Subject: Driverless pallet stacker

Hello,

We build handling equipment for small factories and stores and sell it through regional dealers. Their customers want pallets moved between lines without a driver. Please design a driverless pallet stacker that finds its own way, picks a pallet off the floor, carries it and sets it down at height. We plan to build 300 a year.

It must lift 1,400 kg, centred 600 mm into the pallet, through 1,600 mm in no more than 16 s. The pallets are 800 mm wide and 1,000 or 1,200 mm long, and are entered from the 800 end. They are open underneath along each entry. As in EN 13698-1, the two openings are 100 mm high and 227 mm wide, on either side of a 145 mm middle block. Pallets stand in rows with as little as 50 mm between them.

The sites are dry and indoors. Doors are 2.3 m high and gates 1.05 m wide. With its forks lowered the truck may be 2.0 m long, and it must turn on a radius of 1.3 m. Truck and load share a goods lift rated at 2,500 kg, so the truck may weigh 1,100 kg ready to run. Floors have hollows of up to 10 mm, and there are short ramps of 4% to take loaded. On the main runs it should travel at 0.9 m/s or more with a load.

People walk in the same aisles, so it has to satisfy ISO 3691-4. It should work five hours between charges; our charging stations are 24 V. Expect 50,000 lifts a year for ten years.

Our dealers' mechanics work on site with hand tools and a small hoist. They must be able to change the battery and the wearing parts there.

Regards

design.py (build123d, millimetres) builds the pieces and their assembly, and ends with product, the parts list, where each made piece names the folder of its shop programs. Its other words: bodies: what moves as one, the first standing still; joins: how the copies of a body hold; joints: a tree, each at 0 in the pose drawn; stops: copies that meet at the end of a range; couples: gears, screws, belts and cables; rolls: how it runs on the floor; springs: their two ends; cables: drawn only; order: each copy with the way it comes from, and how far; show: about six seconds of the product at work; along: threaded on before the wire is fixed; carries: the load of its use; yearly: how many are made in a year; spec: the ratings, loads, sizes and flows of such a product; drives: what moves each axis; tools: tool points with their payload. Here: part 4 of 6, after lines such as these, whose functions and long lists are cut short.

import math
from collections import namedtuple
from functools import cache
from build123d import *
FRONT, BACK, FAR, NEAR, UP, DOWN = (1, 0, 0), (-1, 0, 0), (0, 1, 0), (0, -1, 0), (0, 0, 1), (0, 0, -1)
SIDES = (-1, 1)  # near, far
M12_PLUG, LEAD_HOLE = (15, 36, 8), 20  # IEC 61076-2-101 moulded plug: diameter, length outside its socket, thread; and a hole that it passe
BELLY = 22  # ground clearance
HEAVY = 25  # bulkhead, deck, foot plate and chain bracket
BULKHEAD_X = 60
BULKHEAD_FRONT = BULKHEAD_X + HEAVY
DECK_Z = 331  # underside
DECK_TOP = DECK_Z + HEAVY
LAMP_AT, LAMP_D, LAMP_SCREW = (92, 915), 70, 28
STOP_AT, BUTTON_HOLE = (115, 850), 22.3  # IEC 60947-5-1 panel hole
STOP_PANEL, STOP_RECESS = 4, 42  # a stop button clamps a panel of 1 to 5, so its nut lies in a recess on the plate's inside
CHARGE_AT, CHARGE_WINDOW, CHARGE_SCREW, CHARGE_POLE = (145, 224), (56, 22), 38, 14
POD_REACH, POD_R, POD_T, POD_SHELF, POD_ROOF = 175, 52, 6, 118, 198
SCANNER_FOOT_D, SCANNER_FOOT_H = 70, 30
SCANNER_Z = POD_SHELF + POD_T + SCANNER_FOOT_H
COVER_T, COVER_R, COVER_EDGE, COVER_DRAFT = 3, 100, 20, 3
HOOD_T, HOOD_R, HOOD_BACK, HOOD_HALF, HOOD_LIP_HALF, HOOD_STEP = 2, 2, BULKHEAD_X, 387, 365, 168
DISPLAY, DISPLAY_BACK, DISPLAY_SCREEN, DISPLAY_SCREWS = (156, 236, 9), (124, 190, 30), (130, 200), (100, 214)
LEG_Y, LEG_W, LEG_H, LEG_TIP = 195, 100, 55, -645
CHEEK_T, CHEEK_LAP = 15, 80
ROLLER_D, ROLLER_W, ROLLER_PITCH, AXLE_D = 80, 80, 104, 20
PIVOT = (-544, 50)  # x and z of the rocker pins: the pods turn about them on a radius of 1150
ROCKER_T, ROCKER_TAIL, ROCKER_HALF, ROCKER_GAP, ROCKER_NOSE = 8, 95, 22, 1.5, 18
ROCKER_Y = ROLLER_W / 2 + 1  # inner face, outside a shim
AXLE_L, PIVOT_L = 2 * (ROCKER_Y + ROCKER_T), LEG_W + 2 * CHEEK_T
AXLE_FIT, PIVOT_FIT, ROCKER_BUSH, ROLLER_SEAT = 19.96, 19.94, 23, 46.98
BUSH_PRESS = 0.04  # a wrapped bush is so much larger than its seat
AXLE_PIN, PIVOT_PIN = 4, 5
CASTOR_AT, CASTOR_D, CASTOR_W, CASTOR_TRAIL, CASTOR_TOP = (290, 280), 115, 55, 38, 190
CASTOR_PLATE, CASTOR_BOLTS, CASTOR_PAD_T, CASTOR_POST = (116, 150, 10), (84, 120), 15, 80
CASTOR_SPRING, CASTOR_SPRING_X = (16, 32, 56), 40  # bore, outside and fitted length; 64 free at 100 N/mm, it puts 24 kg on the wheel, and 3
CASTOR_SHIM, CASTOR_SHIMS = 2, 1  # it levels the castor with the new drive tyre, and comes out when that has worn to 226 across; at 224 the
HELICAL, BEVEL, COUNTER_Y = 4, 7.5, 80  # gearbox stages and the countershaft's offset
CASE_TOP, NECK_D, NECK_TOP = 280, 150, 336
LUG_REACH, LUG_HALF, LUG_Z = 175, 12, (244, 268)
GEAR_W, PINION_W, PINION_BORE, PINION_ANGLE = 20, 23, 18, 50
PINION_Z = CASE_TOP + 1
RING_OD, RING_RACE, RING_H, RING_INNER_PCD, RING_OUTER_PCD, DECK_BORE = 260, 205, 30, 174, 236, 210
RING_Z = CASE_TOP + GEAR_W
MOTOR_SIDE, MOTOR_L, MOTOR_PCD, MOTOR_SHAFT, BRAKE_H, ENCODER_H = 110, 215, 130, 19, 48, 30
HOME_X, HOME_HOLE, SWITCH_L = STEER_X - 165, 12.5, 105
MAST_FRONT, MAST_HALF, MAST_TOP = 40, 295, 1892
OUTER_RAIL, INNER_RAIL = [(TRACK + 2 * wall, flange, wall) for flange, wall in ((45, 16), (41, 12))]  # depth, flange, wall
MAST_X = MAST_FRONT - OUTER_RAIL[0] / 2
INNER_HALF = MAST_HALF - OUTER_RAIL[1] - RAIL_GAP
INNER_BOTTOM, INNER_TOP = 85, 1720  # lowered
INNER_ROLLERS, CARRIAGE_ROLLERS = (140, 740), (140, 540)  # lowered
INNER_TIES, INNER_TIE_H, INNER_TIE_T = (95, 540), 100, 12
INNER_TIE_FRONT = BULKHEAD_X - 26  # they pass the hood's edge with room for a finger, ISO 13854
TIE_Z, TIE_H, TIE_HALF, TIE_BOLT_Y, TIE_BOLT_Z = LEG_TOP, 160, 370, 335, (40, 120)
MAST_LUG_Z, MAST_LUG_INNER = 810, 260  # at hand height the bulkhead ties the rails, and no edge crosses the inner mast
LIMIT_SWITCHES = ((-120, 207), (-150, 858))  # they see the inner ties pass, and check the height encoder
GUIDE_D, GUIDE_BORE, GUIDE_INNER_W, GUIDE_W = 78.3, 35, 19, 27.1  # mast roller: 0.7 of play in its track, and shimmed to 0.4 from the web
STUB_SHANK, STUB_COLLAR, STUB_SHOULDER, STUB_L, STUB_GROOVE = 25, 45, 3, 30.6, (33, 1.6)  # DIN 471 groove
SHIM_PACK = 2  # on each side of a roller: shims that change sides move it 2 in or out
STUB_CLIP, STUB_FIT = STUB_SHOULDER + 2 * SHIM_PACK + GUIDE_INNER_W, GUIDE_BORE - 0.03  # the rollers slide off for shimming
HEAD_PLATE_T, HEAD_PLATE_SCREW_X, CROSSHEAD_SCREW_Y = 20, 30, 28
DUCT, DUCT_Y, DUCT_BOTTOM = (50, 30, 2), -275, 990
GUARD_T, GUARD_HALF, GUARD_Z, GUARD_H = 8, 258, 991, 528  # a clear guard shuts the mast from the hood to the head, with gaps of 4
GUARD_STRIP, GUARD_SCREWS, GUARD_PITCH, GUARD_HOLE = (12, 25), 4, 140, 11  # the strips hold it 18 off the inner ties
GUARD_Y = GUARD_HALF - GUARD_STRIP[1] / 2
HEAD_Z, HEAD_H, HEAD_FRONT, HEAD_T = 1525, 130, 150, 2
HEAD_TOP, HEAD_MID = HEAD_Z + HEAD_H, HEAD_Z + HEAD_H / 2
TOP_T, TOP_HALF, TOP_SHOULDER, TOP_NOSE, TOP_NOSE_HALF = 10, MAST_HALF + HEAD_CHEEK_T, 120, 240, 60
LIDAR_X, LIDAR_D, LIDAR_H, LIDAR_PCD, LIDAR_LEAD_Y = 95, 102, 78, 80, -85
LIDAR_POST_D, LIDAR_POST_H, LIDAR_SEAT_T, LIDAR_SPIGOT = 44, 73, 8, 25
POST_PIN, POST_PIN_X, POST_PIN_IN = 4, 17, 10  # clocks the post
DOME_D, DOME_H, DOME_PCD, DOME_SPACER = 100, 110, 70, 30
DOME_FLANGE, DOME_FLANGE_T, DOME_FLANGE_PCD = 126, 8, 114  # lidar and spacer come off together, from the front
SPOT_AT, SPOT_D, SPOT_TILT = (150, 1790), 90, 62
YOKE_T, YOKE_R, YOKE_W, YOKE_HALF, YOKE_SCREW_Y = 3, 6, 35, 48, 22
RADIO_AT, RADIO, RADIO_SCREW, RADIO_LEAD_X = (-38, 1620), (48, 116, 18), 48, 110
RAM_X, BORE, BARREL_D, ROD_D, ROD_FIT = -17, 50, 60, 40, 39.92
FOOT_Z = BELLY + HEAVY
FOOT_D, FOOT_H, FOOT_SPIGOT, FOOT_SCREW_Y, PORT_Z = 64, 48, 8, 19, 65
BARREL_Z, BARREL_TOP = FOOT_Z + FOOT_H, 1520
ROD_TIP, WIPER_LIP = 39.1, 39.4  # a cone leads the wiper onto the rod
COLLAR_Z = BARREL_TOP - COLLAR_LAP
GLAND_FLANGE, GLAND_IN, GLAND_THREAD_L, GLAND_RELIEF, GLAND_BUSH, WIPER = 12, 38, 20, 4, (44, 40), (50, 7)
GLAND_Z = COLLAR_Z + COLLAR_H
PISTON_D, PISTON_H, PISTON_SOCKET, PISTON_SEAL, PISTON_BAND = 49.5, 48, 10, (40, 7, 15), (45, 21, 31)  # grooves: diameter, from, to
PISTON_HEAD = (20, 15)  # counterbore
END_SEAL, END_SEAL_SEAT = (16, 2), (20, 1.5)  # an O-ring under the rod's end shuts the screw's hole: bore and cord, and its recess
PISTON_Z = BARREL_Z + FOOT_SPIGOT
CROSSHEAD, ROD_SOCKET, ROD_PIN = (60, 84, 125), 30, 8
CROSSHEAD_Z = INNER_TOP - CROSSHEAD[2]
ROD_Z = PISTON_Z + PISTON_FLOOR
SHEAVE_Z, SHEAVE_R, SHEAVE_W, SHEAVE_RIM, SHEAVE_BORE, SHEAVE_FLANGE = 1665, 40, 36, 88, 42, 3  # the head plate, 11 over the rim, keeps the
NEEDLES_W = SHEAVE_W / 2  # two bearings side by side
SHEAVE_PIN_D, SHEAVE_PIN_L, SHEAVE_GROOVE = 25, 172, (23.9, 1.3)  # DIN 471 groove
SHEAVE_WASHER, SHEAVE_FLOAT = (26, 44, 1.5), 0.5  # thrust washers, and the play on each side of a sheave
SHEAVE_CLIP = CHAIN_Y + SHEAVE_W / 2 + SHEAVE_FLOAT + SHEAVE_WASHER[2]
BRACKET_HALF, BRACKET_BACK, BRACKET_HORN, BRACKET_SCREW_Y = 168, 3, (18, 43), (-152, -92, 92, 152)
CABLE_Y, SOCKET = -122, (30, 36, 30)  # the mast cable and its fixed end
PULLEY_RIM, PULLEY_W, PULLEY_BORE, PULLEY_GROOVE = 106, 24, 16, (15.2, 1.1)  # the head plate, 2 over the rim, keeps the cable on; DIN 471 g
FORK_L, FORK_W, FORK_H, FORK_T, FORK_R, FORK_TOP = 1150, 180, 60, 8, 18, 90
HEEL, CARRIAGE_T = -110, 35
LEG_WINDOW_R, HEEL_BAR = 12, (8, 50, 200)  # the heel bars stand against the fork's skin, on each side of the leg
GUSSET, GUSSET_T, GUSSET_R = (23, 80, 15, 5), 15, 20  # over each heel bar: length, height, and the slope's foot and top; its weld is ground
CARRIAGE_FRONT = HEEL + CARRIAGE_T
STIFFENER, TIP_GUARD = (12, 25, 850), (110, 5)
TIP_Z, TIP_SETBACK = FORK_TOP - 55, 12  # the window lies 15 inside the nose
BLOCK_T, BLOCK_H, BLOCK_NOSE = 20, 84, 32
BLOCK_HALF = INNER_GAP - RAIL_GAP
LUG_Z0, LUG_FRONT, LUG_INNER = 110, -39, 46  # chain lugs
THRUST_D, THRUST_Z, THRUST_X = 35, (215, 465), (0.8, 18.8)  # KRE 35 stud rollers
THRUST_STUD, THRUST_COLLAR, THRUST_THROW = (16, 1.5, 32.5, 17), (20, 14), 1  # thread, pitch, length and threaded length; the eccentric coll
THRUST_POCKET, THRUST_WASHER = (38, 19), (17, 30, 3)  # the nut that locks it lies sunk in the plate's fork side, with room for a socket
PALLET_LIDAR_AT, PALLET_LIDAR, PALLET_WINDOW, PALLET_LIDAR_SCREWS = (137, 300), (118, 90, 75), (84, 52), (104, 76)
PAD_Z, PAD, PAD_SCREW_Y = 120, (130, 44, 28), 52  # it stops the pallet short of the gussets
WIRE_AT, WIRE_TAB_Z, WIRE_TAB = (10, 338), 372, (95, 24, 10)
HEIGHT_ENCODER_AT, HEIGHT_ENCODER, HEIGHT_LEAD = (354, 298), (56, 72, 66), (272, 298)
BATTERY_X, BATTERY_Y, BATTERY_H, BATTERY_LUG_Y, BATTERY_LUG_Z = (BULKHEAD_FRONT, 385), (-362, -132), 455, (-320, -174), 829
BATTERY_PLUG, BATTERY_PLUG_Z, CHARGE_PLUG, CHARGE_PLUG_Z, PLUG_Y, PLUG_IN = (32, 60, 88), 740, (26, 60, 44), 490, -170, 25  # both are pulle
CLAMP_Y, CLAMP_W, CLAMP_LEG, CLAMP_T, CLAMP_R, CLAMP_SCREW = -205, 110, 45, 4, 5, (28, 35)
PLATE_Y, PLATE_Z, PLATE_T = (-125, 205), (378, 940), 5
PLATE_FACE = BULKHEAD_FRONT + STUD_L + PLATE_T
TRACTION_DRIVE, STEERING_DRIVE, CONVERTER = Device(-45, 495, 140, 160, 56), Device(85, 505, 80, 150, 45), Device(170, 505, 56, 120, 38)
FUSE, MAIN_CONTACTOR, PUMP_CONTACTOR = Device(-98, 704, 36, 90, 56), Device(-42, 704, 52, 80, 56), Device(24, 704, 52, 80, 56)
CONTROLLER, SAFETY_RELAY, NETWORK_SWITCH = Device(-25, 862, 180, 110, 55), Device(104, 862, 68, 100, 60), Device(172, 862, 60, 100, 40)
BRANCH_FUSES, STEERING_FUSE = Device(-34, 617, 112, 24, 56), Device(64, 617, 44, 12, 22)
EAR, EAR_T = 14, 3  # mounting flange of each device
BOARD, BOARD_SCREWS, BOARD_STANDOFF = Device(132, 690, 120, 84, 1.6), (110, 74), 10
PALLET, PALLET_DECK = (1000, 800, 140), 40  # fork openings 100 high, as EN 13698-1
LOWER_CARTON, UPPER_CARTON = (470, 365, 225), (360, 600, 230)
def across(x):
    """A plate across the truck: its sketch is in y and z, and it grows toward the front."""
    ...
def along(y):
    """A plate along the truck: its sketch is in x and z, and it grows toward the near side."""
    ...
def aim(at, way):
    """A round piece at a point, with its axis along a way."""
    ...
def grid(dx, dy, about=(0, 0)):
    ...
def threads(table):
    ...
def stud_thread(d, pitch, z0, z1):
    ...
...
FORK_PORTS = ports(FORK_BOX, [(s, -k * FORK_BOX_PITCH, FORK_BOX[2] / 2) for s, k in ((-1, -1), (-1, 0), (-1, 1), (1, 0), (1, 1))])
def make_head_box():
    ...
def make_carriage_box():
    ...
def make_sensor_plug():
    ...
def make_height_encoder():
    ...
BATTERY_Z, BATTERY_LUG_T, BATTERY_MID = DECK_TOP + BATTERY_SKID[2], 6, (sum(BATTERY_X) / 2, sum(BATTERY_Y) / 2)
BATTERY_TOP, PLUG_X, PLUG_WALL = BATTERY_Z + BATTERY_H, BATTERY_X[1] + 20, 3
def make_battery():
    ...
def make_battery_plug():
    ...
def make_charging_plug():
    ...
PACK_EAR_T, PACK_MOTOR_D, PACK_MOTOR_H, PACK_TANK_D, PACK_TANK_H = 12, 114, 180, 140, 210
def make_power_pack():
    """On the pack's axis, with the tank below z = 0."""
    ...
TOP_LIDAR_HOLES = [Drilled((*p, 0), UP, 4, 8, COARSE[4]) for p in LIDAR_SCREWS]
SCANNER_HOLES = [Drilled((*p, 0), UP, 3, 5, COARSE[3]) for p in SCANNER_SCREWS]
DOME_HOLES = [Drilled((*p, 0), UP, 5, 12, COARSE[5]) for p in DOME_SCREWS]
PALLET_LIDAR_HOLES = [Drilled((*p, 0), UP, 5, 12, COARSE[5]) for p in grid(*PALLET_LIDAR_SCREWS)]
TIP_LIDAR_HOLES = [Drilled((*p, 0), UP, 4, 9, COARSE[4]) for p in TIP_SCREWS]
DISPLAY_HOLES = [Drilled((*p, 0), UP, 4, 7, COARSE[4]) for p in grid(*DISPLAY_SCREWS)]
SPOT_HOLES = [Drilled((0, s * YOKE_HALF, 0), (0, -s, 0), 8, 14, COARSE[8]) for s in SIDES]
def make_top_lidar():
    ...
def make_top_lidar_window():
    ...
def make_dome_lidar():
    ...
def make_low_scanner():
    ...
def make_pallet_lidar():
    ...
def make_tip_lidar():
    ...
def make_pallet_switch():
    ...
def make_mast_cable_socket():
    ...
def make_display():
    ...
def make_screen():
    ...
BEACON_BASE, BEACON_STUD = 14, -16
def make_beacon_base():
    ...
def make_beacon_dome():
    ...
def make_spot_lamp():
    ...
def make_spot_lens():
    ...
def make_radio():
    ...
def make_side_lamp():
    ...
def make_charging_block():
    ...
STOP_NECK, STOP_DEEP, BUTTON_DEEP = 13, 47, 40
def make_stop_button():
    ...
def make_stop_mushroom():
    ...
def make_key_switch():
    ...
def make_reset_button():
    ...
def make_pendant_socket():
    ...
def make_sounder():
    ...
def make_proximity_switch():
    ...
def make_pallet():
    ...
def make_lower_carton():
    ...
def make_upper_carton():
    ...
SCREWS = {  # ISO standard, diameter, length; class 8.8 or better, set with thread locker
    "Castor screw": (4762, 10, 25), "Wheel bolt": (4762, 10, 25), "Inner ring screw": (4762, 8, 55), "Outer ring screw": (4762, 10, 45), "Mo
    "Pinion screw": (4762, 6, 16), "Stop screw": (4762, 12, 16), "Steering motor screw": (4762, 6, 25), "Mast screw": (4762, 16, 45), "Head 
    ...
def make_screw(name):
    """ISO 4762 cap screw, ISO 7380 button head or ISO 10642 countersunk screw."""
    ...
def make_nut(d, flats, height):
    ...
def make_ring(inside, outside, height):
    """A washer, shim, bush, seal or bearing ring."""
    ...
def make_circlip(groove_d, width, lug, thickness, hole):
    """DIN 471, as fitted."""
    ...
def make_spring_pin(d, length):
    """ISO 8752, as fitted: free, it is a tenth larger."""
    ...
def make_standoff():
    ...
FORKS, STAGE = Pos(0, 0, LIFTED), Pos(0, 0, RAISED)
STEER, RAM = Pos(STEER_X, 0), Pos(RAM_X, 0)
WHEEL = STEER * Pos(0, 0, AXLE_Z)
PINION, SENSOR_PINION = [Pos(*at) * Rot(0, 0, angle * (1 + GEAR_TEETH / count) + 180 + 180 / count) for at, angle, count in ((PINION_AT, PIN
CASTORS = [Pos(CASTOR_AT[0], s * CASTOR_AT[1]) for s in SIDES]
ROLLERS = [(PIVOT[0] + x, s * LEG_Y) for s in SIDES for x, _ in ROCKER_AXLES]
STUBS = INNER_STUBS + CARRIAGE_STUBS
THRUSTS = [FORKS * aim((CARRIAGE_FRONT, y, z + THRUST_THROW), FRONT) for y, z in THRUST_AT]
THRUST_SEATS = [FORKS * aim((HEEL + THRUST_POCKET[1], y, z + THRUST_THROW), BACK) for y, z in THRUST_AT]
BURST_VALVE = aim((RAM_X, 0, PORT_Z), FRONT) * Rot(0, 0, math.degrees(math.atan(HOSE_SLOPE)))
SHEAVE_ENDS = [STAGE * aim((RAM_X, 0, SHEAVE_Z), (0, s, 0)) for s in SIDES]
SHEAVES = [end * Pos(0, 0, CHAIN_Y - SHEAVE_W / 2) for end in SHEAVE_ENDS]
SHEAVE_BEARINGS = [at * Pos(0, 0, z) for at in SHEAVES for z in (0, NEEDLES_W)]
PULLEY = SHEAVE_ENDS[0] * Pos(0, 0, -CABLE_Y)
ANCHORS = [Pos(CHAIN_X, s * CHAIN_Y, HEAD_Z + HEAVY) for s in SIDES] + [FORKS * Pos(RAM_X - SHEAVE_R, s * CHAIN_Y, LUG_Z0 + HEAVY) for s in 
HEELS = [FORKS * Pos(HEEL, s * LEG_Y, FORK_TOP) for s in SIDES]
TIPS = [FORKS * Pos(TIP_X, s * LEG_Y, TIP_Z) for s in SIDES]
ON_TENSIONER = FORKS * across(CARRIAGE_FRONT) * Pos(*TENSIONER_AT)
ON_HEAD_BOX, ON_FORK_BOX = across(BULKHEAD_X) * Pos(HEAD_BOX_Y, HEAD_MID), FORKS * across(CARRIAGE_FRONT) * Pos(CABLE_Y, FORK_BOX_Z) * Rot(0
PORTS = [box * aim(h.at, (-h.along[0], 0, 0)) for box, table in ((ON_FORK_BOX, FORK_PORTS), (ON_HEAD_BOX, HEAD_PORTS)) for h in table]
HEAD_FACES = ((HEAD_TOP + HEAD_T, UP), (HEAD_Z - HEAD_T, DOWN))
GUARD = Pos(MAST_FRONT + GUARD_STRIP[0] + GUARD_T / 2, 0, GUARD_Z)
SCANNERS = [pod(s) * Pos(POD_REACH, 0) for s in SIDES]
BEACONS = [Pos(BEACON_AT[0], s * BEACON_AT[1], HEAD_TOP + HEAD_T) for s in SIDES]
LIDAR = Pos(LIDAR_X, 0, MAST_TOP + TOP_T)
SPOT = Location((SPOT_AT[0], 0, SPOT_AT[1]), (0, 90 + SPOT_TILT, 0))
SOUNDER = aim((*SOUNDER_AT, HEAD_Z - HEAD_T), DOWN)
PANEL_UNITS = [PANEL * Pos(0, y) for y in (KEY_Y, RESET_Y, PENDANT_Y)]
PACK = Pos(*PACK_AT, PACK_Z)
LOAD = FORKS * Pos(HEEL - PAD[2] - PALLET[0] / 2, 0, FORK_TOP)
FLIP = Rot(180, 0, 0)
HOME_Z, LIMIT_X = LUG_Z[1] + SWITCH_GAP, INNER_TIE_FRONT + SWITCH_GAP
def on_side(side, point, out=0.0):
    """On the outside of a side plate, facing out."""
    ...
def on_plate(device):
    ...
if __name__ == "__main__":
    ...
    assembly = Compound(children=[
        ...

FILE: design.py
        *[Pos(*p, LUG_Z[0]) * make_stop_post() for p in STOP_POSTS],  # Stop post
        *[aim((*p, LUG_Z[0]), DOWN) * make_screw("Stop post screw") for p in STOP_POSTS],  # Stop post screw
        *[across(BULKHEAD_FRONT) * Pos(*p) * make_plate_stud() for p in STUDS],  # Plate stud
        *[pod(s) * Pos(0, 0, POD_SHELF) * make_pod_shelf() for s in SIDES],  # Pod shelf
        *[pod(s) * Pos(0, 0, POD_ROOF) * make_pod_roof() for s in SIDES],  # Pod roof

        *[along(s * LEG_Y + y) * Pos(*PIVOT) * make_rocker() for s in SIDES for y in (AXLE_L / 2, -ROCKER_Y)],  # Rocker
        *[along(s * LEG_Y + y) * Pos(*PIVOT) * make_ring(AXLE_D, ROCKER_BUSH + BUSH_PRESS, ROCKER_T) for s in SIDES for y in (AXLE_L / 2, -ROCKER_Y)],  # Rocker bush
        *[along(s * LEG_Y + PIVOT_L / 2) * Pos(*PIVOT) * make_pivot_pin() for s in SIDES],  # Pivot pin
        *[Pos(PIVOT[0], s * LEG_Y + (PIVOT_L - CHEEK_T) / 2, PIVOT[1] + 20) * make_spring_pin(PIVOT_PIN, 40) for s in SIDES],  # Pivot spring pin
        *[along(y + AXLE_L / 2) * Pos(x, ROLLER_D / 2) * make_roller_axle() for x, y in ROLLERS],  # Roller axle
        *[Pos(x, y - s * (AXLE_L - ROCKER_T) / 2, ROLLER_D / 2 + 15) * make_spring_pin(AXLE_PIN, 30) for x, y in ROLLERS for s in SIDES],  # Axle spring pin
        *[along(y + ROLLER_W / 2) * Pos(x, ROLLER_D / 2) * make_load_roller() for x, y in ROLLERS],  # Load roller
        *[aim((x, y + s * ROLLER_W / 2, ROLLER_D / 2), (0, -s, 0)) * make_ring(29.1, 47, 14) for x, y in ROLLERS for s in SIDES],  # Roller bearing outer
        *[aim((x, y + s * ROLLER_W / 2, ROLLER_D / 2), (0, -s, 0)) * make_ring(AXLE_D, 28.6, 14) for x, y in ROLLERS for s in SIDES],  # Roller bearing inner
        *[aim((x, y + s * ROLLER_W / 2, ROLLER_D / 2), (0, s, 0)) * make_ring(AXLE_D, 28, 1) for x, y in ROLLERS for s in SIDES],  # Roller shim
        *[at * Pos(0, 0, CASTOR_TOP + k * CASTOR_SHIM) * make_castor_shim() for at in CASTORS for k in range(CASTOR_SHIMS)],  # Castor shim
        *[at * make_castor_head() for at in CASTORS],  # Castor head
        *[at * make_castor_fork() for at in CASTORS],  # Castor fork
        *[at * make_castor_arm() for at in CASTORS],  # Castor arm
        *[at * Pos(CASTOR_SPRING_X, 0, CASTOR_SEAT) * make_ring(*CASTOR_SPRING) for at in CASTORS],  # Castor spring
        *[at * aim((-CASTOR_TRAIL, 0, CASTOR_D / 2), FAR) * make_castor_wheel() for at in CASTORS],  # Castor wheel
        *[at * aim((*p, CASTOR_TOP - CASTOR_PLATE[2]), DOWN) * make_screw("Castor screw") for at in CASTORS for p in grid(*CASTOR_BOLTS)],  # Castor screw

        STEER * make_gear_case(),  # Gear case-1
        STEER * make_input_pinion(),  # Input pinion-1
        STEER * Pos(0, COUNTER_Y) * make_countershaft(),  # Countershaft-1
        WHEEL * make_wheel_shaft(),  # Wheel shaft-1
        STEER * Pos(0, 0, INPUT_BEARING) * make_ring(30.05, 62, 16),  # Input bearing-1
        *[STEER * Pos(0, COUNTER_Y, z) * make_ring(25.05, 52, 16.25) for z in COUNTER_BEARINGS],  # Countershaft taper bearing
        *[WHEEL * aim((0, y, 0), FAR) * make_ring(35.05, 72, 18.25) for y in WHEEL_BEARINGS],  # Wheel taper bearing
        WHEEL * aim((0, SEAL_Y, 0), FAR) * make_ring(33.4, 52.4, 7),  # Hub seal-1
        WHEEL * make_wheel_centre(),  # Wheel centre-1
        WHEEL * make_wheel_tyre(),  # Wheel tyre-1
        *[WHEEL * aim((x, HUB_FACE - WHEEL_DISC, z), NEAR) * make_screw("Wheel bolt") for x, z in WHEEL_BOLTS],  # Wheel bolt
        STEER * Pos(0, 0, CASE_TOP) * make_steering_gear(),  # Steering gear-1
        STEER * Pos(0, 0, RING_Z) * make_slewing_inner_ring(),  # Slewing inner ring-1
        STEER * Pos(0, 0, RING_Z + RING_STEP) * make_slewing_outer_ring(),  # Slewing outer ring-1
        *[STEER * Pos(*p, RING_Z + RING_H - RING_HEAD_SINK) * make_screw("Inner ring screw") for p in RING_INNER_SCREWS],  # Inner ring screw
        *[STEER * Pos(*p, DECK_TOP) * make_screw("Outer ring screw") for p in RING_OUTER_SCREWS],  # Outer ring screw
        STEER * Pos(0, 0, NECK_TOP) * make_traction_stator(),  # Traction stator-1
        STEER * Pos(0, 0, NECK_TOP) * make_traction_rotor(),  # Traction rotor-1
        STEER * Pos(0, 0, NECK_TOP + MOTOR_L) * make_traction_brake(),  # Traction brake-1
        STEER * Pos(0, 0, NECK_TOP + MOTOR_L + BRAKE_H) * make_traction_encoder(),  # Traction encoder-1
        STEER * key_seat(MOTOR_SHAFT, MOTOR_KEY_Z) * make_key(),  # Key-1
        *[STEER * Pos(*p, NECK_TOP + MOTOR_FLANGE) * make_screw("Motor screw") for p in MOTOR_SCREWS],  # Motor screw
        STEERER * Pos(0, 0, DECK_TOP) * make_steering_motor(),  # Steering motor-1
        PINION * Pos(0, 0, DECK_TOP) * make_steering_output(),  # Steering output-1
        PINION * Pos(0, 0, PINION_Z) * make_steering_pinion(),  # Steering pinion-1
        PINION * key_seat(PINION_BORE, PINION_Z + PINION_W / 2) * make_key(),  # Key-2
        PINION * Pos(0, 0, PINION_Z - 1.6) * make_ring(6.4, 24, 1.6),  # Pinion washer-1
        PINION * aim((0, 0, PINION_Z - 1.6), DOWN) * make_screw("Pinion screw"),  # Pinion screw-1
        *[STEERER * Pos(*p, DECK_TOP + STEERER_FLANGE) * make_screw("Steering motor screw") for p in STEERER_SCREWS],  # Steering motor screw
        SENSOR * Pos(0, 0, DECK_TOP) * make_steering_encoder(),  # Steering encoder-1
        SENSOR_PINION * Pos(0, 0, DECK_TOP) * make_encoder_pinion(),  # Encoder pinion-1
        *[SENSOR * Pos(*p, DECK_TOP + STEERER_FLANGE) * make_screw("Steering encoder screw") for p in STEERER_SCREWS],  # Steering encoder screw
        Pos(HOME_X, 0, HOME_Z) * make_proximity_switch(),  # Proximity switch-1
        *[aim((LIMIT_X, y, z), FRONT) * make_proximity_switch() for y, z in LIMIT_SWITCHES],  # Proximity switch
        Pos(HOME_X, 0, DECK_TOP) * make_nut(12, 17, 4),  # Switch nut-1
        *[aim((BULKHEAD_FRONT, y, z), FRONT) * make_nut(12, 17, 4) for y, z in LIMIT_SWITCHES],  # Switch nut
        Pos(HOME_X, 0, DECK_Z - 4) * Rot(0, 0, 30) * make_nut(12, 17, 4),  # Switch nut-4

        *[Location((MAST_X, s * MAST_HALF, BELLY), (0, 0, 90 + 90 * s)) * make_outer_rail() for s in SIDES],  # Outer rail
        across(MAST_FRONT) * Pos(0, TIE_Z) * make_mast_tie(),  # Mast tie-1
        *[across(MAST_FRONT) * Location((0, MAST_LUG_Z + TIE_H / 2, 0), (0, 0, 90 - 90 * s)) * make_mast_lug() for s in SIDES],  # Mast lug
        across(MAST_FRONT) * make_head_tie(),  # Head tie-1
        along(-MAST_HALF) * make_near_head_cheek(),  # Near head cheek-1
        along(TOP_HALF) * make_far_head_cheek(),  # Far head cheek-1
        Pos(MAST_FRONT + DUCT[0] / 2, DUCT_Y, DUCT_BOTTOM) * make_cable_duct(),  # Cable duct-1
        *[Pos(MAST_FRONT + GUARD_STRIP[0] / 2, s * GUARD_Y, GUARD_Z) * make_guard_strip() for s in SIDES],  # Guard strip
        GUARD * make_mast_guard(),  # Mast guard-1
        *[GUARD * aim(h.at, FRONT) * make_sleeve(GUARD_T) for h in GUARD_HOLES],  # Guard sleeve
        *[GUARD * aim(h.at, FRONT) * Pos(0, 0, COVER_FLOAT + SLEEVE[3]) * make_screw("Guard screw") for h in GUARD_HOLES],  # Guard screw
        *[aim((MAST_FRONT, y, z), BACK) * make_screw("Mast screw") for y, z in MAST_BOLTS],  # Mast screw
        *[STAGE * Location((MAST_X, s * INNER_HALF, INNER_BOTTOM), (0, 0, 90 + 90 * s)) * make_inner_rail() for s in SIDES],  # Inner rail
        *[STAGE * across(INNER_TIE_FRONT - INNER_TIE_T) * Pos(0, z) * make_inner_tie() for z in INNER_TIES],  # Inner tie
        *[STAGE * aim((MAST_X, s * (INNER_HALF - INNER_RAIL[2]), CARRIAGE_STOP), (0, -s, 0)) * make_screw("Stop screw") for s in SIDES],  # Stop screw
        STAGE * Pos(0, 0, INNER_TOP) * make_inner_head_plate(),  # Inner head plate-1
        *[STAGE * Pos(*p, INNER_TOP + HEAD_PLATE_T) * make_screw("Head plate screw") for p in HEAD_PLATE_SCREWS],  # Head plate screw
        *[STAGE * Pos(*p, INNER_TOP + HEAD_PLATE_T) * make_screw("Crosshead screw") for p in CROSSHEAD_SCREWS],  # Crosshead screw
        *[at * make_roller_stub() for at in STUBS],  # Roller stub
        *[at * Pos(0, 0, z) * make_ring(GUIDE_BORE, STUB_COLLAR, SHIM_PACK) for z in (STUB_SHOULDER, STUB_CLIP - SHIM_PACK) for at in STUBS],  # Guide shim
        *[at * Pos(0, 0, STUB_SHOULDER + SHIM_PACK) * make_guide_roller_inner() for at in STUBS],  # Guide roller inner
        *[at * Pos(0, 0, STUB_SHOULDER + SHIM_PACK) * make_guide_roller() for at in STUBS],  # Guide roller
        *[at * Pos(0, 0, STUB_CLIP) * make_circlip(STUB_GROOVE[0], 3.9, 5.6, 1.5, 2.5) for at in STUBS],  # Guide circlip

        RAM * Pos(0, 0, FOOT_Z) * make_cylinder_foot(),  # Cylinder foot-1
        RAM * Pos(0, 0, BARREL_Z) * make_cylinder_barrel(),  # Cylinder barrel-1
        RAM * Pos(0, 0, COLLAR_Z) * make_cylinder_collar(),  # Cylinder collar-1
        RAM * Pos(0, 0, GLAND_Z) * make_cylinder_gland(),  # Cylinder gland-1
        RAM * Pos(0, 0, GLAND_Z + 3 - GLAND_IN) * make_ring(ROD_D, GLAND_BUSH[0] + BUSH_PRESS, GLAND_BUSH[1]),  # Gland bush-1
        RAM * Pos(0, 0, GLAND_Z + GLAND_FLANGE - WIPER[1]) * make_ring(WIPER_LIP, WIPER[0] + 0.3, WIPER[1]),  # Rod wiper-1
        *[RAM * aim((0, s * FOOT_SCREW_Y, BELLY), DOWN) * make_screw("Foot screw") for s in SIDES],  # Foot screw
        BURST_VALVE * make_burst_valve(),  # Burst valve-1
        aim((RAM_X + PORT_FACE, 0, PORT_Z), FRONT) * make_ring(16.7, 24, SEAL_T),  # Port seal-1
        RAM * Pos(0, 0, COLLAR_Z) * BREATHER * make_breather(),  # Breather-1
        STAGE * RAM * Pos(0, 0, PISTON_Z) * make_piston(),  # Piston-1
        STAGE * RAM * Pos(0, 0, PISTON_Z + PISTON_SEAL[2] - 7) * make_piston_seal(),  # Piston seal-1
        STAGE * RAM * Pos(0, 0, PISTON_Z + PISTON_BAND[1] + 0.15) * make_ring(PISTON_BAND[0], BORE - 0.15, 9.7),  # Guide band-1
        STAGE * RAM * Pos(0, 0, ROD_Z - END_SEAL_SEAT[1] / 2) * make_rod_end_seal(),  # Rod end seal-1
        STAGE * RAM * aim((0, 0, PISTON_Z + PISTON_HEAD[1]), DOWN) * make_screw("Piston screw"),  # Piston screw-1
        STAGE * RAM * Pos(0, 0, ROD_Z) * make_piston_rod(),  # Piston rod-1
        STAGE * RAM * Pos(0, 0, PISTON_Z + PISTON_H) * make_stop_tube(),  # Stop tube-1
        STAGE * RAM * aim((22.5, 0, PISTON_Z + PISTON_H + TUBE_PIN_Z), FRONT) * make_spring_pin(TUBE_PIN, 45),  # Tube spring pin-1
        STAGE * RAM * Pos(0, 0, CROSSHEAD_Z) * make_crosshead(),  # Crosshead-1
        STAGE * RAM * aim((CROSSHEAD[0] / 2, 0, CROSSHEAD_Z + ROD_SOCKET / 2), FRONT) * make_spring_pin(ROD_PIN, CROSSHEAD[0]),  # Rod spring pin-1
        SHEAVE_ENDS[0] * Pos(0, 0, -SHEAVE_PIN_L / 2) * make_sheave_pin(),  # Sheave pin-1
        PULLEY * make_cable_pulley(),  # Cable pulley-1
        SHEAVE_ENDS[0] * Pos(0, 0, PULLEY_CLIP - SHEAVE_PIN_L / 2) * make_circlip(PULLEY_GROOVE[0], 2.2, 3.7, 1, 1.7),  # Pulley circlip-1
        *[at * make_sheave() for at in SHEAVES],  # Sheave
        *[at * make_ring(30.1, SHEAVE_BORE, NEEDLES_W) for at in SHEAVE_BEARINGS],  # Sheave bearing outer
        *[at * make_ring(SHEAVE_PIN_D, 30, NEEDLES_W) for at in SHEAVE_BEARINGS],  # Sheave bearing inner
        *[at * Pos(0, 0, CROSSHEAD[1] / 2) * make_ring(*SHEAVE_WASHER) for at in SHEAVE_ENDS],  # Sheave spacer
        *[at * Pos(0, 0, SHEAVE_W + SHEAVE_FLOAT) * make_ring(*SHEAVE_WASHER) for at in SHEAVES],  # Sheave shim
        *[at * Pos(0, 0, SHEAVE_CLIP) * make_circlip(SHEAVE_GROOVE[0], 3, 4.4, 1.2, 2) for at in SHEAVE_ENDS],  # Sheave circlip
        Pos(0, 0, HEAD_Z) * make_anchor_bracket(),  # Anchor bracket-1
        *[aim((BULKHEAD_X, y, BRACKET_MID), FRONT) * make_screw("Bracket screw") for y in BRACKET_SCREW_Y],  # Bracket screw
        *[at * make_chain_anchor() for at in ANCHORS],  # Chain anchor
        *[at * Rot(0, 0, 30) * make_nut(16, 24, 8) for at in ANCHORS],  # Anchor lock nut
        *[at * Pos(0, 0, -HEAVY - 14.8) * Rot(0, 0, 30) * make_nut(16, 24, 14.8) for at in ANCHORS],  # Anchor nut
        Pos(CHAIN_X, CABLE_Y, HEAD_Z + HEAVY) * make_mast_cable_socket(),  # Mast cable socket-1
        *[Pos(CHAIN_X + x, CABLE_Y + y, HEAD_Z + HEAVY + 4) * make_screw("Cable socket screw") for x, y in SOCKET_SCREWS],  # Cable socket screw

        FORKS * across(HEEL) * make_carriage_plate(),  # Carriage plate-1
        *[at * make_fork() for at in HEELS],  # Fork
        *[at * NOSE * make_fork_nose() for at in HEELS],  # Fork nose
        *[at * aim((0, k * (LEG_WINDOW + HEEL_BAR[0]) / 2, -FORK_T - HEEL_BAR[1] / 2), BACK) * Rot(0, 0, 90 + 90 * k) * make_heel_bar() for at in HEELS for k in SIDES],  # Heel bar
        *[at * along(y) * make_heel_gusset() for at in HEELS for y in (GUSSET_T - FORK_FLAT, FORK_FLAT)],  # Heel gusset
        *[FORKS * aim((HEEL, s * LEG_Y + k * (FORK_INSIDE - STIFFENER[0]) / 2, FORK_TOP - FORK_H + STIFFENER[1] / 2), BACK) * make_fork_stiffener() for s in SIDES for k in SIDES],  # Fork stiffener
        *[at * make_tip_guard() for at in TIPS],  # Tip guard
        *[FORKS * along(y) * Pos(0, z) * make_roller_block() for y in (BLOCK_T - BLOCK_HALF, BLOCK_HALF) for z in CARRIAGE_ROLLERS],  # Roller block
        FORKS * Pos(CARRIAGE_FRONT, -LUG_INNER, LUG_Z0 + HEAVY) * FLIP * make_chain_lug(),  # Chain lug-1
        FORKS * Pos(CARRIAGE_FRONT, LUG_INNER, LUG_Z0) * make_chain_lug(),  # Chain lug-2
        FORKS * Pos(CARRIAGE_FRONT, WIRE_AT[1], WIRE_TAB_Z) * make_wire_tab(),  # Wire tab-1
        *[at * make_thrust_stud() for at in THRUSTS],  # Thrust stud
        *[at * Pos(0, 0, THRUST_X[0]) * make_ring(THRUST_RACE, THRUST_D, THRUST_X[1] - THRUST_X[0]) for at in THRUSTS],  # Thrust roller
        *[at * make_ring(*THRUST_WASHER) for at in THRUST_SEATS],  # Thrust washer
        *[at * Pos(0, 0, THRUST_WASHER[2]) * make_nut(16, 24, 8) for at in THRUST_SEATS],  # Thrust nut
        *[at * Pos(TIP_SETBACK, 0, TIP_GUARD[1]) * make_tip_lidar() for at in TIPS],  # Tip lidar
        *[at * aim((TIP_SETBACK, y, 0), DOWN) * make_screw("Tip lidar screw") for at in TIPS for _, y in TIP_SCREWS],  # Tip lidar screw
        FORKS * across(CARRIAGE_FRONT) * Pos(*PALLET_LIDAR_AT) * make_pallet_lidar(),  # Pallet lidar-1
        *[FORKS * aim((HEEL, y, z), BACK) * make_screw("Pallet lidar screw") for y, z in PALLET_LIDAR_AT_SCREWS],  # Pallet lidar screw
        FORKS * aim((HEEL, 0, PAD_Z), BACK) * make_pallet_switch(),  # Pallet switch-1
        *[FORKS * aim((HEEL - PAD[2], y, z), BACK) * make_screw("Pallet switch screw") for y, z in PAD_SCREWS],  # Pallet switch screw
        ON_FORK_BOX * make_carriage_box(),  # Carriage box-1
        *[FORKS * aim((CARRIAGE_FRONT + EAR_T, y, z), FRONT) * make_screw("Carriage box screw") for y, z in FORK_BOX_SCREWS],  # Carriage box screw
        ON_TENSIONER * make_tensioner_case(),  # Tensioner case-1
        ON_TENSIONER * make_tensioner_grip(),  # Tensioner grip-1
        ON_TENSIONER * aim((0, GRIP_LOW + GRIP_H, TENSIONER_AXIS), FAR) * make_ring(*GRIP_SPRING),  # Tensioner spring-1

        *[FORKS * aim((CARRIAGE_FRONT + EAR_T, y, z), FRONT) * make_screw("Tensioner screw") for y, z in TENSIONER_SCREWS],  # Tensioner screw
        Plane((BULKHEAD_X, *HEIGHT_ENCODER_AT), NEAR, BACK).location * make_height_encoder(),  # Height encoder-1
        *[aim((BULKHEAD_X - EAR_T, y, z), BACK) * make_screw("Height encoder screw") for y, z in HEIGHT_SCREWS],  # Height encoder screw

        Pos(0, 0, MAST_TOP) * make_top_plate(),  # Top plate-1
        *[Pos(*p, MAST_TOP + TOP_T) * make_screw("Top plate screw") for p in TOP_SCREWS],  # Top plate screw
        LIDAR * make_lidar_post(),  # Lidar post-1
        LIDAR * Pos(POST_PIN_X, 0, POST_PIN_IN) * make_spring_pin(POST_PIN, 16),  # Post spring pin-1
        LIDAR * Pos(0, 0, -TOP_T - 3) * make_ring(11, 34, 3),  # Post washer-1
        LIDAR * aim((0, 0, -TOP_T - 3), DOWN) * make_screw("Post screw"),  # Post screw-1
        LIDAR * Pos(0, 0, LIDAR_POST_H) * make_top_lidar(),  # Top lidar-1
        LIDAR * Pos(0, 0, LIDAR_POST_H) * make_top_lidar_window(),  # Top lidar window-1
        *[LIDAR * aim((*p, LIDAR_POST_H - LIDAR_SEAT_T), DOWN) * make_screw("Top lidar screw") for p in LIDAR_SCREWS],  # Top lidar screw
        Location((SPOT_AT[0], 0, MAST_TOP), (0, 0, 90)) * make_spot_yoke(),  # Spot yoke-1
        *[aim((*p, MAST_TOP - YOKE_T), DOWN) * make_screw("Yoke screw") for p in YOKE_SCREWS],  # Yoke screw
        SPOT * make_spot_lamp(),  # Spot lamp-1
        SPOT * make_spot_lens(),  # Spot lens-1
        *[SPOT * aim((0, s * (YOKE_HALF + YOKE_T), 0), (0, s, 0)) * make_screw("Spot screw") for s in SIDES],  # Spot screw
        aim((BULKHEAD_X, 0, HEAD_MID), FRONT) * make_dome_spacer(),  # Dome spacer-1
        aim((BULKHEAD_X + DOME_SPACER, 0, HEAD_MID), FRONT) * make_dome_lidar(),  # Dome lidar-1
        *[aim((BULKHEAD_X, y, HEAD_MID + z), BACK) * make_screw("Dome screw") for y, z in DOME_SCREWS],  # Dome screw
        *[aim((BULKHEAD_X + DOME_FLANGE_T, y, HEAD_MID + z), FRONT) * make_screw("Dome flange screw") for y, z in DOME_FLANGE_SCREWS],  # Dome flange screw
        ON_HEAD_BOX * make_head_box(),  # Head box-1
        *[aim((BULKHEAD_X + EAR_T, y, z), FRONT) * make_screw("Head box screw") for y, z in HEAD_BOX_SCREWS],  # Head box screw
        *[at * make_sensor_plug() for at in PORTS],  # Sensor plug
        Pos(0, 0, HEAD_TOP) * make_head_roof(),  # Head roof-1
        Pos(0, 0, HEAD_Z - HEAD_T) * make_head_floor(),  # Head floor-1
        Location() * make_head_cover(),  # Head cover-1
        *[aim((*p, z), way) * make_clinch_nut() for z, way in ((HEAD_TOP - HEAD_T, DOWN), (HEAD_Z + HEAD_T, UP)) for p in LID_SCREWS],  # Cover nut
        *[Pos(*p) * make_rubber_grommet_grommet() for p in ((LIDAR_X, LIDAR_LEAD_Y, HEAD_TOP + HEAD_T), (DUCT_WAY_X, DUCT_Y, HEAD_Z))],  # Grommet
        *[aim((*p, z), way) * make_screw("Head cover screw") for (z, way), row in zip(HEAD_FACES, (ROOF_SCREWS, FLOOR_SCREWS)) for p in row],  # Head cover screw
        *[aim((*p, z), way) * make_screw("Head cover screw") for z, way in HEAD_FACES for p in LID_SCREWS],  # Head cover screw
        *[at * make_beacon_base() for at in BEACONS],  # Beacon base
        *[at * make_beacon_dome() for at in BEACONS],  # Beacon dome
        *[at * Pos(0, 0, -HEAD_T - 6) * make_nut(20, 26, 6) for at in BEACONS],  # Beacon nut
        SOUNDER * make_sounder(),  # Sounder-1
        along(-TOP_HALF) * Pos(*RADIO_AT) * make_radio(),  # Radio-1
        *[along(-TOP_HALF - EAR_T) * Pos(*p) * make_screw("Radio screw") for p in RADIO_SCREWS],  # Radio screw
        along(-MAST_HALF) * Pos(RADIO_LEAD_X, RADIO_AT[1]) * make_radio_grommet(),  # Radio grommet-1

        Location() * make_battery(),  # Battery-1
        Pos(PLUG_X, PLUG_Y, BATTERY_PLUG_Z) * make_battery_plug(),  # Battery plug-1
        Pos(PLUG_X, PLUG_Y, CHARGE_PLUG_Z) * make_charging_plug(),  # Charging plug-1
        *[aim((BATTERY_X[0] + BATTERY_LUG_T, y, BATTERY_LUG_Z), FRONT) * make_screw("Battery screw") for y in BATTERY_LUG_Y],  # Battery screw
        Pos(BATTERY_X[1], CLAMP_Y, DECK_TOP) * make_battery_clamp(),  # Battery clamp-1
        *[Pos(*p, DECK_TOP + CLAMP_T) * make_screw("Clamp screw") for p in CLAMP_SCREWS],  # Clamp screw
        PACK * make_power_pack(),  # Power pack-1
        *[aim((BULKHEAD_FRONT + PACK_EAR_T, y, z), FRONT) * make_screw("Pack screw") for y, z in PACK_SCREWS],  # Pack screw
        across(PLATE_FACE - PLATE_T) * make_electrical_plate(),  # Electrical plate-1
        *[across(PLATE_FACE) * Pos(*p) * make_screw("Plate screw") for p in STUDS],  # Plate screw
        on_plate(TRACTION_DRIVE) * make_traction_drive(),  # Traction drive-1
        on_plate(STEERING_DRIVE) * make_steering_drive(),  # Steering drive-1
        on_plate(CONVERTER) * make_converter(),  # Converter-1
        on_plate(FUSE) * make_fuse_holder(),  # Fuse holder-1
        on_plate(BRANCH_FUSES) * make_branch_fuses(),  # Branch fuses-1
        on_plate(STEERING_FUSE) * make_steering_fuse(),  # Steering fuse-1
        *[on_plate(device) * make_contactor() for device in (MAIN_CONTACTOR, PUMP_CONTACTOR)],  # Contactor
        on_plate(CONTROLLER) * make_controller(),  # Controller-1
        on_plate(SAFETY_RELAY) * make_safety_relay(),  # Safety relay-1
        on_plate(NETWORK_SWITCH) * make_network_switch(),  # Network switch-1
        *[across(PLATE_FACE + EAR_T) * Pos(*p) * make_screw("Device screw") for p in DEVICE_SCREWS],  # Device screw
        *[across(PLATE_FACE) * Pos(*p) * make_standoff() for p in BOARD_POSTS],  # Board standoff
        on_plate(BOARD) * Pos(0, 0, BOARD_STANDOFF) * make_io_board(),  # IO board-1
        *[across(PLATE_FACE + BOARD_STANDOFF + BOARD.d) * Pos(*p) * make_screw("Board screw") for p in BOARD_POSTS],  # Board screw

        *[at * Pos(0, 0, SCANNER_Z - SCANNER_FOOT_H) * make_scanner_foot() for at in SCANNERS],  # Scanner foot
        *[at * Pos(0, 0, SCANNER_Z) * make_low_scanner() for at in SCANNERS],  # Low scanner
        *[at * aim((*p, POD_SHELF), DOWN) * make_screw("Scanner screw") for at in SCANNERS for p in SCANNER_SCREWS],  # Scanner screw
        *[on_side(s, LAMP_AT) * make_side_lamp() for s in SIDES],  # Side lamp
        *[on_side(s, p, EAR_T) * make_screw("Side lamp screw") for s in SIDES for p in LAMP_SCREWS],  # Side lamp screw
        *[on_side(s, STOP_AT) * make_stop_button() for s in SIDES],  # Stop button
        *[on_side(s, STOP_AT) * make_stop_mushroom() for s in SIDES],  # Stop mushroom
        *[on_side(s, STOP_AT, -STOP_PANEL - 6) * make_nut(22, 27, 6) for s in SIDES],  # Panel nut
        *[at * Pos(0, 0, -HOOD_T - 6) * make_nut(22, 27, 6) for at in (*PANEL_UNITS, SOUNDER)],  # Panel nut
        on_side(-1, CHARGE_AT) * make_charging_block(),  # Charging block-1
        *[on_side(-1, p, EAR_T) * make_screw("Charging block screw") for p in CHARGE_SCREWS],  # Charging block screw
        Location() * make_hood(),  # Hood-1
        *[Pos(*p) * make_screw("Hood screw") for p in HOOD_SCREWS],  # Hood screw
        PANEL * make_display(),  # Display-1
        PANEL * make_screen(),  # Screen-1
        *[PANEL * aim((*p, -HOOD_T), DOWN) * make_screw("Display screw") for p in grid(*DISPLAY_SCREWS)],  # Display screw
        PANEL_UNITS[0] * make_key_switch(),  # Key switch-1
        PANEL_UNITS[1] * make_reset_button(),  # Reset button-1
        PANEL_UNITS[2] * make_pendant_socket(),  # Pendant socket-1
        Location() * make_front_cover(),  # Front cover-1
        *[aim(p, FRONT) * make_sleeve(COVER_T) for p in COVER_SCREWS],  # Cover sleeve
        *[aim(p, FRONT) * Pos(0, 0, COVER_FLOAT + SLEEVE[3]) * make_screw("Cover screw") for p in COVER_SCREWS],  # Cover screw
        Location() * make_edge_rail(),  # Edge rail-1
        Location() * make_safety_edge(),  # Safety edge-1
        *[aim(p, way) * make_screw("Safety edge screw") for p, way in EDGE_SCREWS],  # Safety edge screw

        LOAD * make_pallet(),  # Pallet-1
        *[LOAD * Pos(-90, s * (LOWER_CARTON[1] / 2 + 15), PALLET_DECK) * make_lower_carton() for s in SIDES],  # Lower carton
        LOAD * Pos(80, -30, PALLET_DECK + LOWER_CARTON[2]) * make_upper_carton(),  # Upper carton-1
    ])


# The product
ORANGE, BLACK, ZINC, STEEL, CASE = "#f04a0c paint", "#17181a paint", "zinc steel", "steel", "#2a2c30 paint"
S235, S355, C45, ALLOY, SHEET, ALUMINIUM = "mild steel S235", "structural steel S355", "steel C45", "alloy steel 42CrMo4", "steel DC01", "aluminium 6061-T6"
MADE = {
    (S235, ORANGE): ("Near side plate", "Far side plate", "Band"),
    (S355, ORANGE): ("Pod shelf", "Pod roof"),
    (S235, BLACK): ("Cover bow", "Bow seat", "Fork rest", "Castor post", "Castor pad", "Plate stud", "Near head cheek", "Far head cheek", "Cable duct", "Top plate", "Tip guard", "Wire tab", "Spot yoke", "Battery clamp", "Guard strip"),
    (S355, BLACK): (
        "Bulkhead", "Deck", "Web", "Foot plate", "Stop post", "Leg", "Leg cheek", "Rocker", "Outer rail", "Mast tie", "Mast lug", "Head tie", "Inner rail", "Inner tie", "Inner head plate", "Anchor bracket",
        "Cylinder foot", "Cylinder barrel", "Cylinder collar", "Carriage plate", "Fork", "Fork nose", "Fork stiffener", "Heel bar", "Heel gusset", "Roller block", "Chain lug",
    ),
    (S355, STEEL): ("Roller stub", "Stop tube"),
    (C45, ZINC): ("Roller axle", "Pivot pin", "Cylinder gland", "Crosshead"),
    (C45, STEEL): ("Piston",),
    (C45, "blackened steel"): ("Sheave", "Steering gear"),
    ("case-hardening steel 16MnCr5", "blackened steel"): ("Steering pinion",),
    (C45, "chrome"): ("Piston rod",),
    (ALLOY, "blackened steel"): ("Sheave pin",),
    (SHEET, BLACK): ("Hood", "Head cover", "Head roof", "Head floor"),
    (SHEET, ZINC): ("Castor shim",),
    (ALUMINIUM, "black anodised aluminium"): ("Lidar post", "Dome spacer"),
    (ALUMINIUM, "aluminium"): ("Scanner foot",),
    ("aluminium 5052-H32", "aluminium"): ("Electrical plate",),
    ("ABS", "#101012 plastic"): ("Front cover",),
    ("PC", "clear"): ("Mast guard",),
    ("FR4", "green plastic"): ("IO board",),
}


def bought(name, material, finish, grams, **more):
    return {"bought": name, "material": material, "finish": finish, "grams": grams, **more}


def hard(name, grams, finish=STEEL, **more):
    return bought(name, "steel", finish, grams, **more)


def sprung(name, grams, **more):
    return bought(name, "spring steel", "blackened spring steel", grams, **more)


def cased(name, grams, finish=CASE, **more):
    return bought(name, "aluminium", finish, grams, **more)


def moulded(name, grams, finish="black plastic", **more):
    return bought(name, "PC", finish, grams, **more)


GEARBOX = "helical bevel wheel gearbox 30:1, 400 N m, oil filled"
TRACTION_MOTOR = "traction servo motor 24 V 1.5 kW, 2500 rpm, with 10 N m spring brake and encoder"
STEERING_MOTOR = "steering servo gear motor 24 V 200 W, planetary 50:1, with encoder"
STEERING_ENCODER = "multiturn absolute safety encoder 24 V 1 W, two channels, PL d, with a measuring pinion of module 3, 17 teeth"
SLEWING_RING = "sealed four-point slewing ring bearing 150 x 260 x 34"
DRIVE_WHEEL = "polyurethane drive wheel 230 x 75, five bolts"
CASTOR = "sprung swivel castor, polyurethane wheel 115 x 55, 13 of travel, 600 kg"
BATTERY = "lithium iron phosphate battery 24 V 210 Ah in a steel case on plastic skids, with management board on CAN, protection, thermistors, fuse, keyed main contactor and a switched charging port"
TENSIONER_UNIT = "spring tensioner for a flat mast cable, 55 of travel, 40 N"
GUIDE = "sealed mast guide roller bearing 35 x 78.3 x 27"
THRUST = "sealed stud type track roller bearing KRE 35, 35 x 18, eccentric collar 20, M16 x 1.5"
NEEDLES = "sealed needle roller bearing with inner ring NA4905-2RS, 25 x 42 x 18"
POWER_PACK = "hydraulic power unit with motor 24 V 3 kW, gear pump 7 l/min, 200 bar, 3 l tank, relief, check and proportional lowering valves"
TOP_LIDAR, BEACON, SPOT_LAMP = "16-line lidar 360 degrees, 12 V 10 W, Ethernet", "blue LED beacon 24 V 3 W, M20 stud", "blue LED spot lamp 24 V 10 W"
TOUCH_PANEL = "touch display 10 inch, 24 V 8 W, Ethernet"
STOP_BUTTON = "emergency stop button 22 mm, low 40 mm head, twist release, 2 NC"
BUTTON_THREAD, PANEL_THREAD = stud_thread(22, 1.5, 0, -STOP_NECK), stud_thread(22, 1.5, 0, -14)
BOUGHT = {
    "Rocker bush": hard("wrapped composite bush 20 x 23 x 8", 6),
    "Pivot spring pin": sprung("slotted spring pin ISO 8752 5 x 40, heavy duty", 4),
    "Axle spring pin": sprung("slotted spring pin ISO 8752 4 x 30, heavy duty", 2),
    "Rod spring pin": sprung("slotted spring pin ISO 8752 8 x 60, heavy duty", 15),
    "Post spring pin": sprung("slotted spring pin ISO 8752 4 x 16, heavy duty", 1),
    "Tube spring pin": sprung("slotted spring pin ISO 8752 6 x 45, heavy duty", 6),
    "Load roller": bought("polyurethane load roller 80 x 80 on a steel hub, 700 kg", "steel", "#202020 plastic", 1050),
    "Roller bearing outer": {"bought": "BEARING 6204"},
    "Roller bearing inner": {"bought": "BEARING 6204"},
    "Roller shim": hard("shim ring 20 x 28 x 1, steel, DIN 988", 2.4),
    "Castor head": hard(CASTOR, 2300, ZINC),
    "Castor fork": hard(CASTOR, 2800, ZINC),
    "Castor arm": hard(CASTOR, 1050, ZINC),
    "Castor spring": sprung(CASTOR, 130),
    "Castor wheel": hard(CASTOR, 1900, "#202020 plastic"),
    "Gear case": bought(GEARBOX, "cast iron", CASE, 14500, threads=threads(CASE_HOLES)),
    "Input pinion": hard(GEARBOX, 360),
    "Countershaft": hard(GEARBOX, 2000),
    "Wheel shaft": hard(GEARBOX, 3700, threads=threads(HUB_HOLES)),
    "Input bearing": hard(GEARBOX, 200),
    "Countershaft taper bearing": hard(GEARBOX, 150),
    "Wheel taper bearing": hard(GEARBOX, 330),
    "Hub seal": bought(GEARBOX, "rubber NBR", "black rubber", 18),
    "Wheel centre": bought(DRIVE_WHEEL, "cast iron", CASE, 5000),
    "Wheel tyre": bought(DRIVE_WHEEL, "polyurethane", "#202020 plastic", 1300),
    "Slewing inner ring": hard(SLEWING_RING, 3400),
    "Slewing outer ring": hard(SLEWING_RING, 4300, threads=threads(RING_HOLES)),
    "Traction stator": cased(TRACTION_MOTOR, 7200),
    "Traction rotor": hard(TRACTION_MOTOR, 3400),
    "Traction brake": hard(TRACTION_MOTOR, 2200, ZINC),
    "Traction encoder": moulded(TRACTION_MOTOR, 90),
    "Key": hard("parallel key DIN6885 A 6 x 6 x 20, steel C45", 5.3),
    "Steering motor": cased(STEERING_MOTOR, 3900),
    "Steering output": hard(STEERING_MOTOR, 500, threads=threads(STEERER_HOLES)),
    "Steering encoder": cased(STEERING_ENCODER, 780, "aluminium"),
    "Encoder pinion": hard(STEERING_ENCODER, 340),
    "Pinion washer": hard("large or penny washer M6, 24 x 1.6, zinc steel", 5, ZINC),
    "Proximity switch": bought("inductive proximity switch M12 x 1, 24 V, 4 mm, PNP", "brass", "chrome", 45, threads=stud_thread(12, 1, 0, SWITCH_L - 10)),
    "Switch nut": bought("thin panel nut M12x1, hexagon 17, 4 thick, brass", "brass", "chrome", 4.5, threads=nut_thread(12, 1, 0, 4)),
    "Guide shim": hard("pack of four shim rings 35 x 45 x 0.5, steel, DIN 988", 10),
    "Guide roller inner": hard(GUIDE, 190),
    "Guide roller": hard(GUIDE, 480),
    "Guide circlip": sprung("shaft circlip DIN 471 35 x 1.5, groove 33 x 1.6", 4, flexible=True),
    "Gland bush": hard("wrapped composite bush 40 x 44 x 40", 79),
    "Rod wiper": bought("hydraulic rod wiper 40 x 50 x 7, polyurethane", "TPU", "blue plastic", 5),
    "Burst valve": hard("hose burst valve with swivel elbow M16 x 1.5, 25 l/min, 350 bar", 330, ZINC, threads=stud_thread(16, 1.5, VALVE_TIP, VALVE_SEAT)),
    "Port seal": hard("bonded seal M16, 16.7 x 24 x 1.5, nitrile, 400 bar", 2.3, ZINC),
    "Breather": bought("breather plug M5 with a sintered bronze disc", "brass", "brass", 2.5, threads=stud_thread(5, 0.8, 0, -4)),
    "Piston seal": bought("hydraulic piston seal 50 x 40 x 7, polyurethane u-cup, 400 bar", "TPU", "blue plastic", 4.75),
    "Guide band": bought("split piston guide band 50 x 45 x 9.7, phenolic fabric", "phenolic laminate", "brown plastic", 4.5),
    "Rod end seal": {"bought": "ORING {}x{}".format(*END_SEAL)},
    "Sheave bearing outer": hard(NEEDLES, 65),
    "Sheave bearing inner": hard(NEEDLES, 30),
    "Sheave spacer": hard("composite thrust washer 26 x 44 x 1.5, ISO 6525", 11),
    "Sheave shim": hard("composite thrust washer 26 x 44 x 1.5, ISO 6525", 11),
    "Sheave circlip": sprung("shaft circlip DIN 471 25 x 1.2, groove 23.9 x 1.3", 1.8, flexible=True),
    "Chain anchor": hard("leaf chain anchor bolt M16 with pin, for LH0866, 66.7 kN", 200, "blackened steel", threads=stud_thread(16, 2, *ANCHOR_SHANK)),
    "Anchor lock nut": {"bought": "ISO4035 M16"},
    "Anchor nut": {"bought": "ISO4032 M16"},
    "Cable pulley": bought("mast cable pulley 106 x 24, plain bore 16, for flat cable 18 wide", "PA6", "black plastic", 190),
    "Pulley circlip": sprung("shaft circlip DIN 471 16 x 1, groove 15.2 x 1.1", 0.7, flexible=True),
    "Mast cable socket": bought("angled 17-pin socket with cable grip, 24 V", "PA6", "black plastic", 18),
    "Tensioner case": hard(TENSIONER_UNIT, 230, ZINC),
    "Tensioner grip": bought(TENSIONER_UNIT, "PA6", "black plastic", 21),
    "Tensioner spring": sprung(TENSIONER_UNIT, 11),
    "Thrust stud": hard(THRUST, 105, threads=stud_thread(*THRUST_STUD[:2], THRUST_STUD[3] - THRUST_STUD[2], -THRUST_STUD[2])),
    "Thrust roller": hard(THRUST, 80),
    "Thrust washer": {"bought": "ISO7089 M16"},
    "Thrust nut": {"bought": "ISO4035 M16x1.5"},
    "Tip lidar": cased("fork tip safety lidar, single line, 24 V 3 W, Ethernet, two OSSD outputs and field select inputs", 180, threads=threads(TIP_LIDAR_HOLES)),
    "Pallet lidar": cased("128-line pallet lidar 120 x 25 degrees, 12 V 15 W, Ethernet", 1000, threads=threads(PALLET_LIDAR_HOLES)),
    "Pallet switch": cased("pallet contact pad switch 24 V, on an aluminium base", 300),
    "Carriage box": moulded("sensor distribution box with Ethernet switch, five coded M12 sockets, 24 V 2 W", 150, threads=threads(FORK_PORTS)),
    "Head box": moulded("sensor and lamp distribution box with Ethernet switch, eleven coded M12 sockets, 24 V 2 W", 220, threads=threads(HEAD_PORTS)),
    "Sensor plug": bought("straight M12 plug, IEC 61076-2-101, moulded on its lead", "TPU", "black plastic", 12, threads=stud_thread(12, 1, 0, -M12_PLUG[2])),
    "Height encoder": cased("draw-wire absolute safety encoder 2 m, 24 V 1 W, two channels, PL d", 520, "aluminium"),
    "Post washer": hard("large or penny washer M10, 34 x 3, zinc steel", 19, ZINC),
    "Top lidar": cased(TOP_LIDAR, 700, "aluminium", threads=threads(TOP_LIDAR_HOLES)),
    "Top lidar window": moulded(TOP_LIDAR, 350),
    "Spot lamp": cased(SPOT_LAMP, 480, BLACK, threads=threads(SPOT_HOLES)),
    "Spot lens": moulded(SPOT_LAMP, 55, "#2a3cff plastic"),
    "Dome lidar": cased("blind-zone lidar 360 x 89 degrees, 12 V 10 W, Ethernet", 1000, BLACK, threads=threads(DOME_HOLES)),
    "Beacon base": moulded(BEACON, 130, threads=stud_thread(20, 1.5, 0, BEACON_STUD)),
    "Beacon dome": moulded(BEACON, 190, "#2a3cff plastic"),
    "Beacon nut": bought("thin panel nut M20x1.5, hexagon 26, 6 thick, polyamide", "PA6", "black plastic", 2, threads=nut_thread(20, 1.5, 0, 6)),
    "Grommet": bought("rubber grommet for a 30 mm hole, 30 x 24, 2 mm panel", "rubber", "black rubber", 4.22, flexible=True),
    "Radio grommet": bought("slit cable grommet, 5.5 bore, for a 20 hole in 8 mm plate", "rubber EPDM", "black rubber", 5),
    "Cover nut": {"bought": "CLINCH M5"},
    "Guard sleeve": hard("flanged compression limiter M6, 8.5 x 8.2", 3.3, "blackened steel"),
    "Cover sleeve": hard("flanged compression limiter M6, 8.5 x 3.2", 1.9, "blackened steel"),
    "Sounder": moulded("panel sounder 22 mm, 24 V 0.5 W, 85 dB", 25, threads=PANEL_THREAD),
    "Radio": moulded("wireless LAN client with antenna, 24 V 4 W, Ethernet", 110, "white plastic"),
    "Battery": hard(BATTERY, 70000, CASE),
    "Battery plug": moulded("keyed battery plug 350 A with a grip and four pilot contacts", 380, "red plastic"),
    "Charging plug": moulded("keyed battery plug 120 A with a grip", 120, "grey plastic"),
    "Power pack": hard(POWER_PACK, 23000, CASE),
    "Traction drive": cased("servo drive 24 V, 80 A, 200 A peak, CANopen, precharge, safe torque off, brake and encoder outputs", 1700, "aluminium"),
    "Steering drive": cased("servo drive 24 V, 12 A, 30 A peak, CANopen, precharge, safe torque off", 600, "aluminium"),
    "Converter": cased("isolated DC-DC converter 24 V to 12 V, 100 W", 380, "aluminium"),
    "Fuse holder": moulded("fuse holder with a 300 A strip fuse and a 10 A control fuse, 32 V", 190),
    "Branch fuses": moulded("double fuse holder with slow strip fuses of 125 A and 200 A, 32 V", 200),
    "Steering fuse": moulded("fuse holder with a 30 A blade fuse, 32 V", 20),
    "Contactor": moulded("sealed DC contactor, 24 V coil, 400 A, with a mirror contact", 520),
    "Controller": cased("vehicle controller 24 V 30 W, Ethernet and CAN, fanless", 1300),
    "Safety relay": moulded(
        "programmable two-channel safety relay 24 V 5 W, PL e: inputs for stop buttons, an 8k2 edge, four lidars' OSSD pairs, wheel speed, steering angle, lift height, three switches, watchdog and mirror contacts; "
        "field select outputs, 6 A outputs, manual reset", 400, "yellow plastic",
    ),
    "Network switch": cased("Ethernet switch, 8 ports, 24 V 4 W", 300),
    "Board standoff": bought("male-female hexagon standoff M3 x 10 + 6, 5.5 across flats, brass", "brass", "brass", 2.2, threads=stud_thread(3, 0.5, 0, -6) + nut_thread(3, 0.5, BOARD_STANDOFF, BOARD_STANDOFF - 6)),
    "Low scanner": moulded("single-line safety lidar, 25 m, 24 V 3 W, Ethernet, two OSSD outputs and field select inputs", 200, threads=threads(SCANNER_HOLES)),
    "Side lamp": moulded("amber LED side lamp 24 V 2 W", 50, "#ffb020 plastic"),
    "Stop button": moulded(STOP_BUTTON, 55, threads=BUTTON_THREAD),
    "Stop mushroom": moulded(STOP_BUTTON, 15, "#a01410 plastic"),
    "Panel nut": bought("panel nut M22x1.5, hexagon 27, 6 thick, polyamide", "PA6", "black plastic", 2, threads=nut_thread(22, 1.5, 0, 6)),
    "Charging block": bought("charging contact block, 2 poles, 24 V 120 A", "PA6", "black plastic", 70),
    "Display": moulded(TOUCH_PANEL, 950, threads=threads(DISPLAY_HOLES)),
    "Screen": bought(TOUCH_PANEL, "glass", "white plastic", 65),
    "Key switch": moulded("key switch 22 mm, 24 V 10 A", 60, threads=PANEL_THREAD),
    "Reset button": moulded("push button 22 mm, 1 NO, 24 V", 30, threads=PANEL_THREAD),
    "Pendant socket": moulded("panel socket 22 mm with cap, 8 pins, for the manual pendant", 35, threads=PANEL_THREAD),
    "Edge rail": cased("aluminium C-rail 26 x 9 for a safety edge, bent and drilled to order", 400, "black anodised aluminium"),
    "Safety edge": bought("safety edge 30 x 15 with a snap-in foot, made to length, 8k2 contact strip", "rubber EPDM", "black rubber", 750),
    "Pallet": bought("plastic pallet 1000 x 800 x 140, open bottom", "HDPE", "#1668c8 plastic", 8500, prop=True),
    "Lower carton": bought("carton 470 x 365 x 225", "card", "#a5742e paint", 550, prop=True),
    "Upper carton": bought("carton 360 x 600 x 230", "card", "#a5742e paint", 650, prop=True),
}
PIECES = {
    **{name: {"folder": name.lower().replace(" ", "_"), "material": material, "finish": finish} for (material, finish), names in MADE.items() for name in names},
    **{name: {"bought": f"ISO{standard} M{d}x{length}"} for name, (standard, d, length) in SCREWS.items()},
    **BOUGHT,
}
for name, table in (("Deck", DECK_HOLES), ("Bulkhead", BULKHEAD_HOLES), ("Cylinder foot", FOOT_HOLES), ("Carriage plate", CARRIAGE_HOLES)):
    PIECES[name]["threads"] = threads(table)
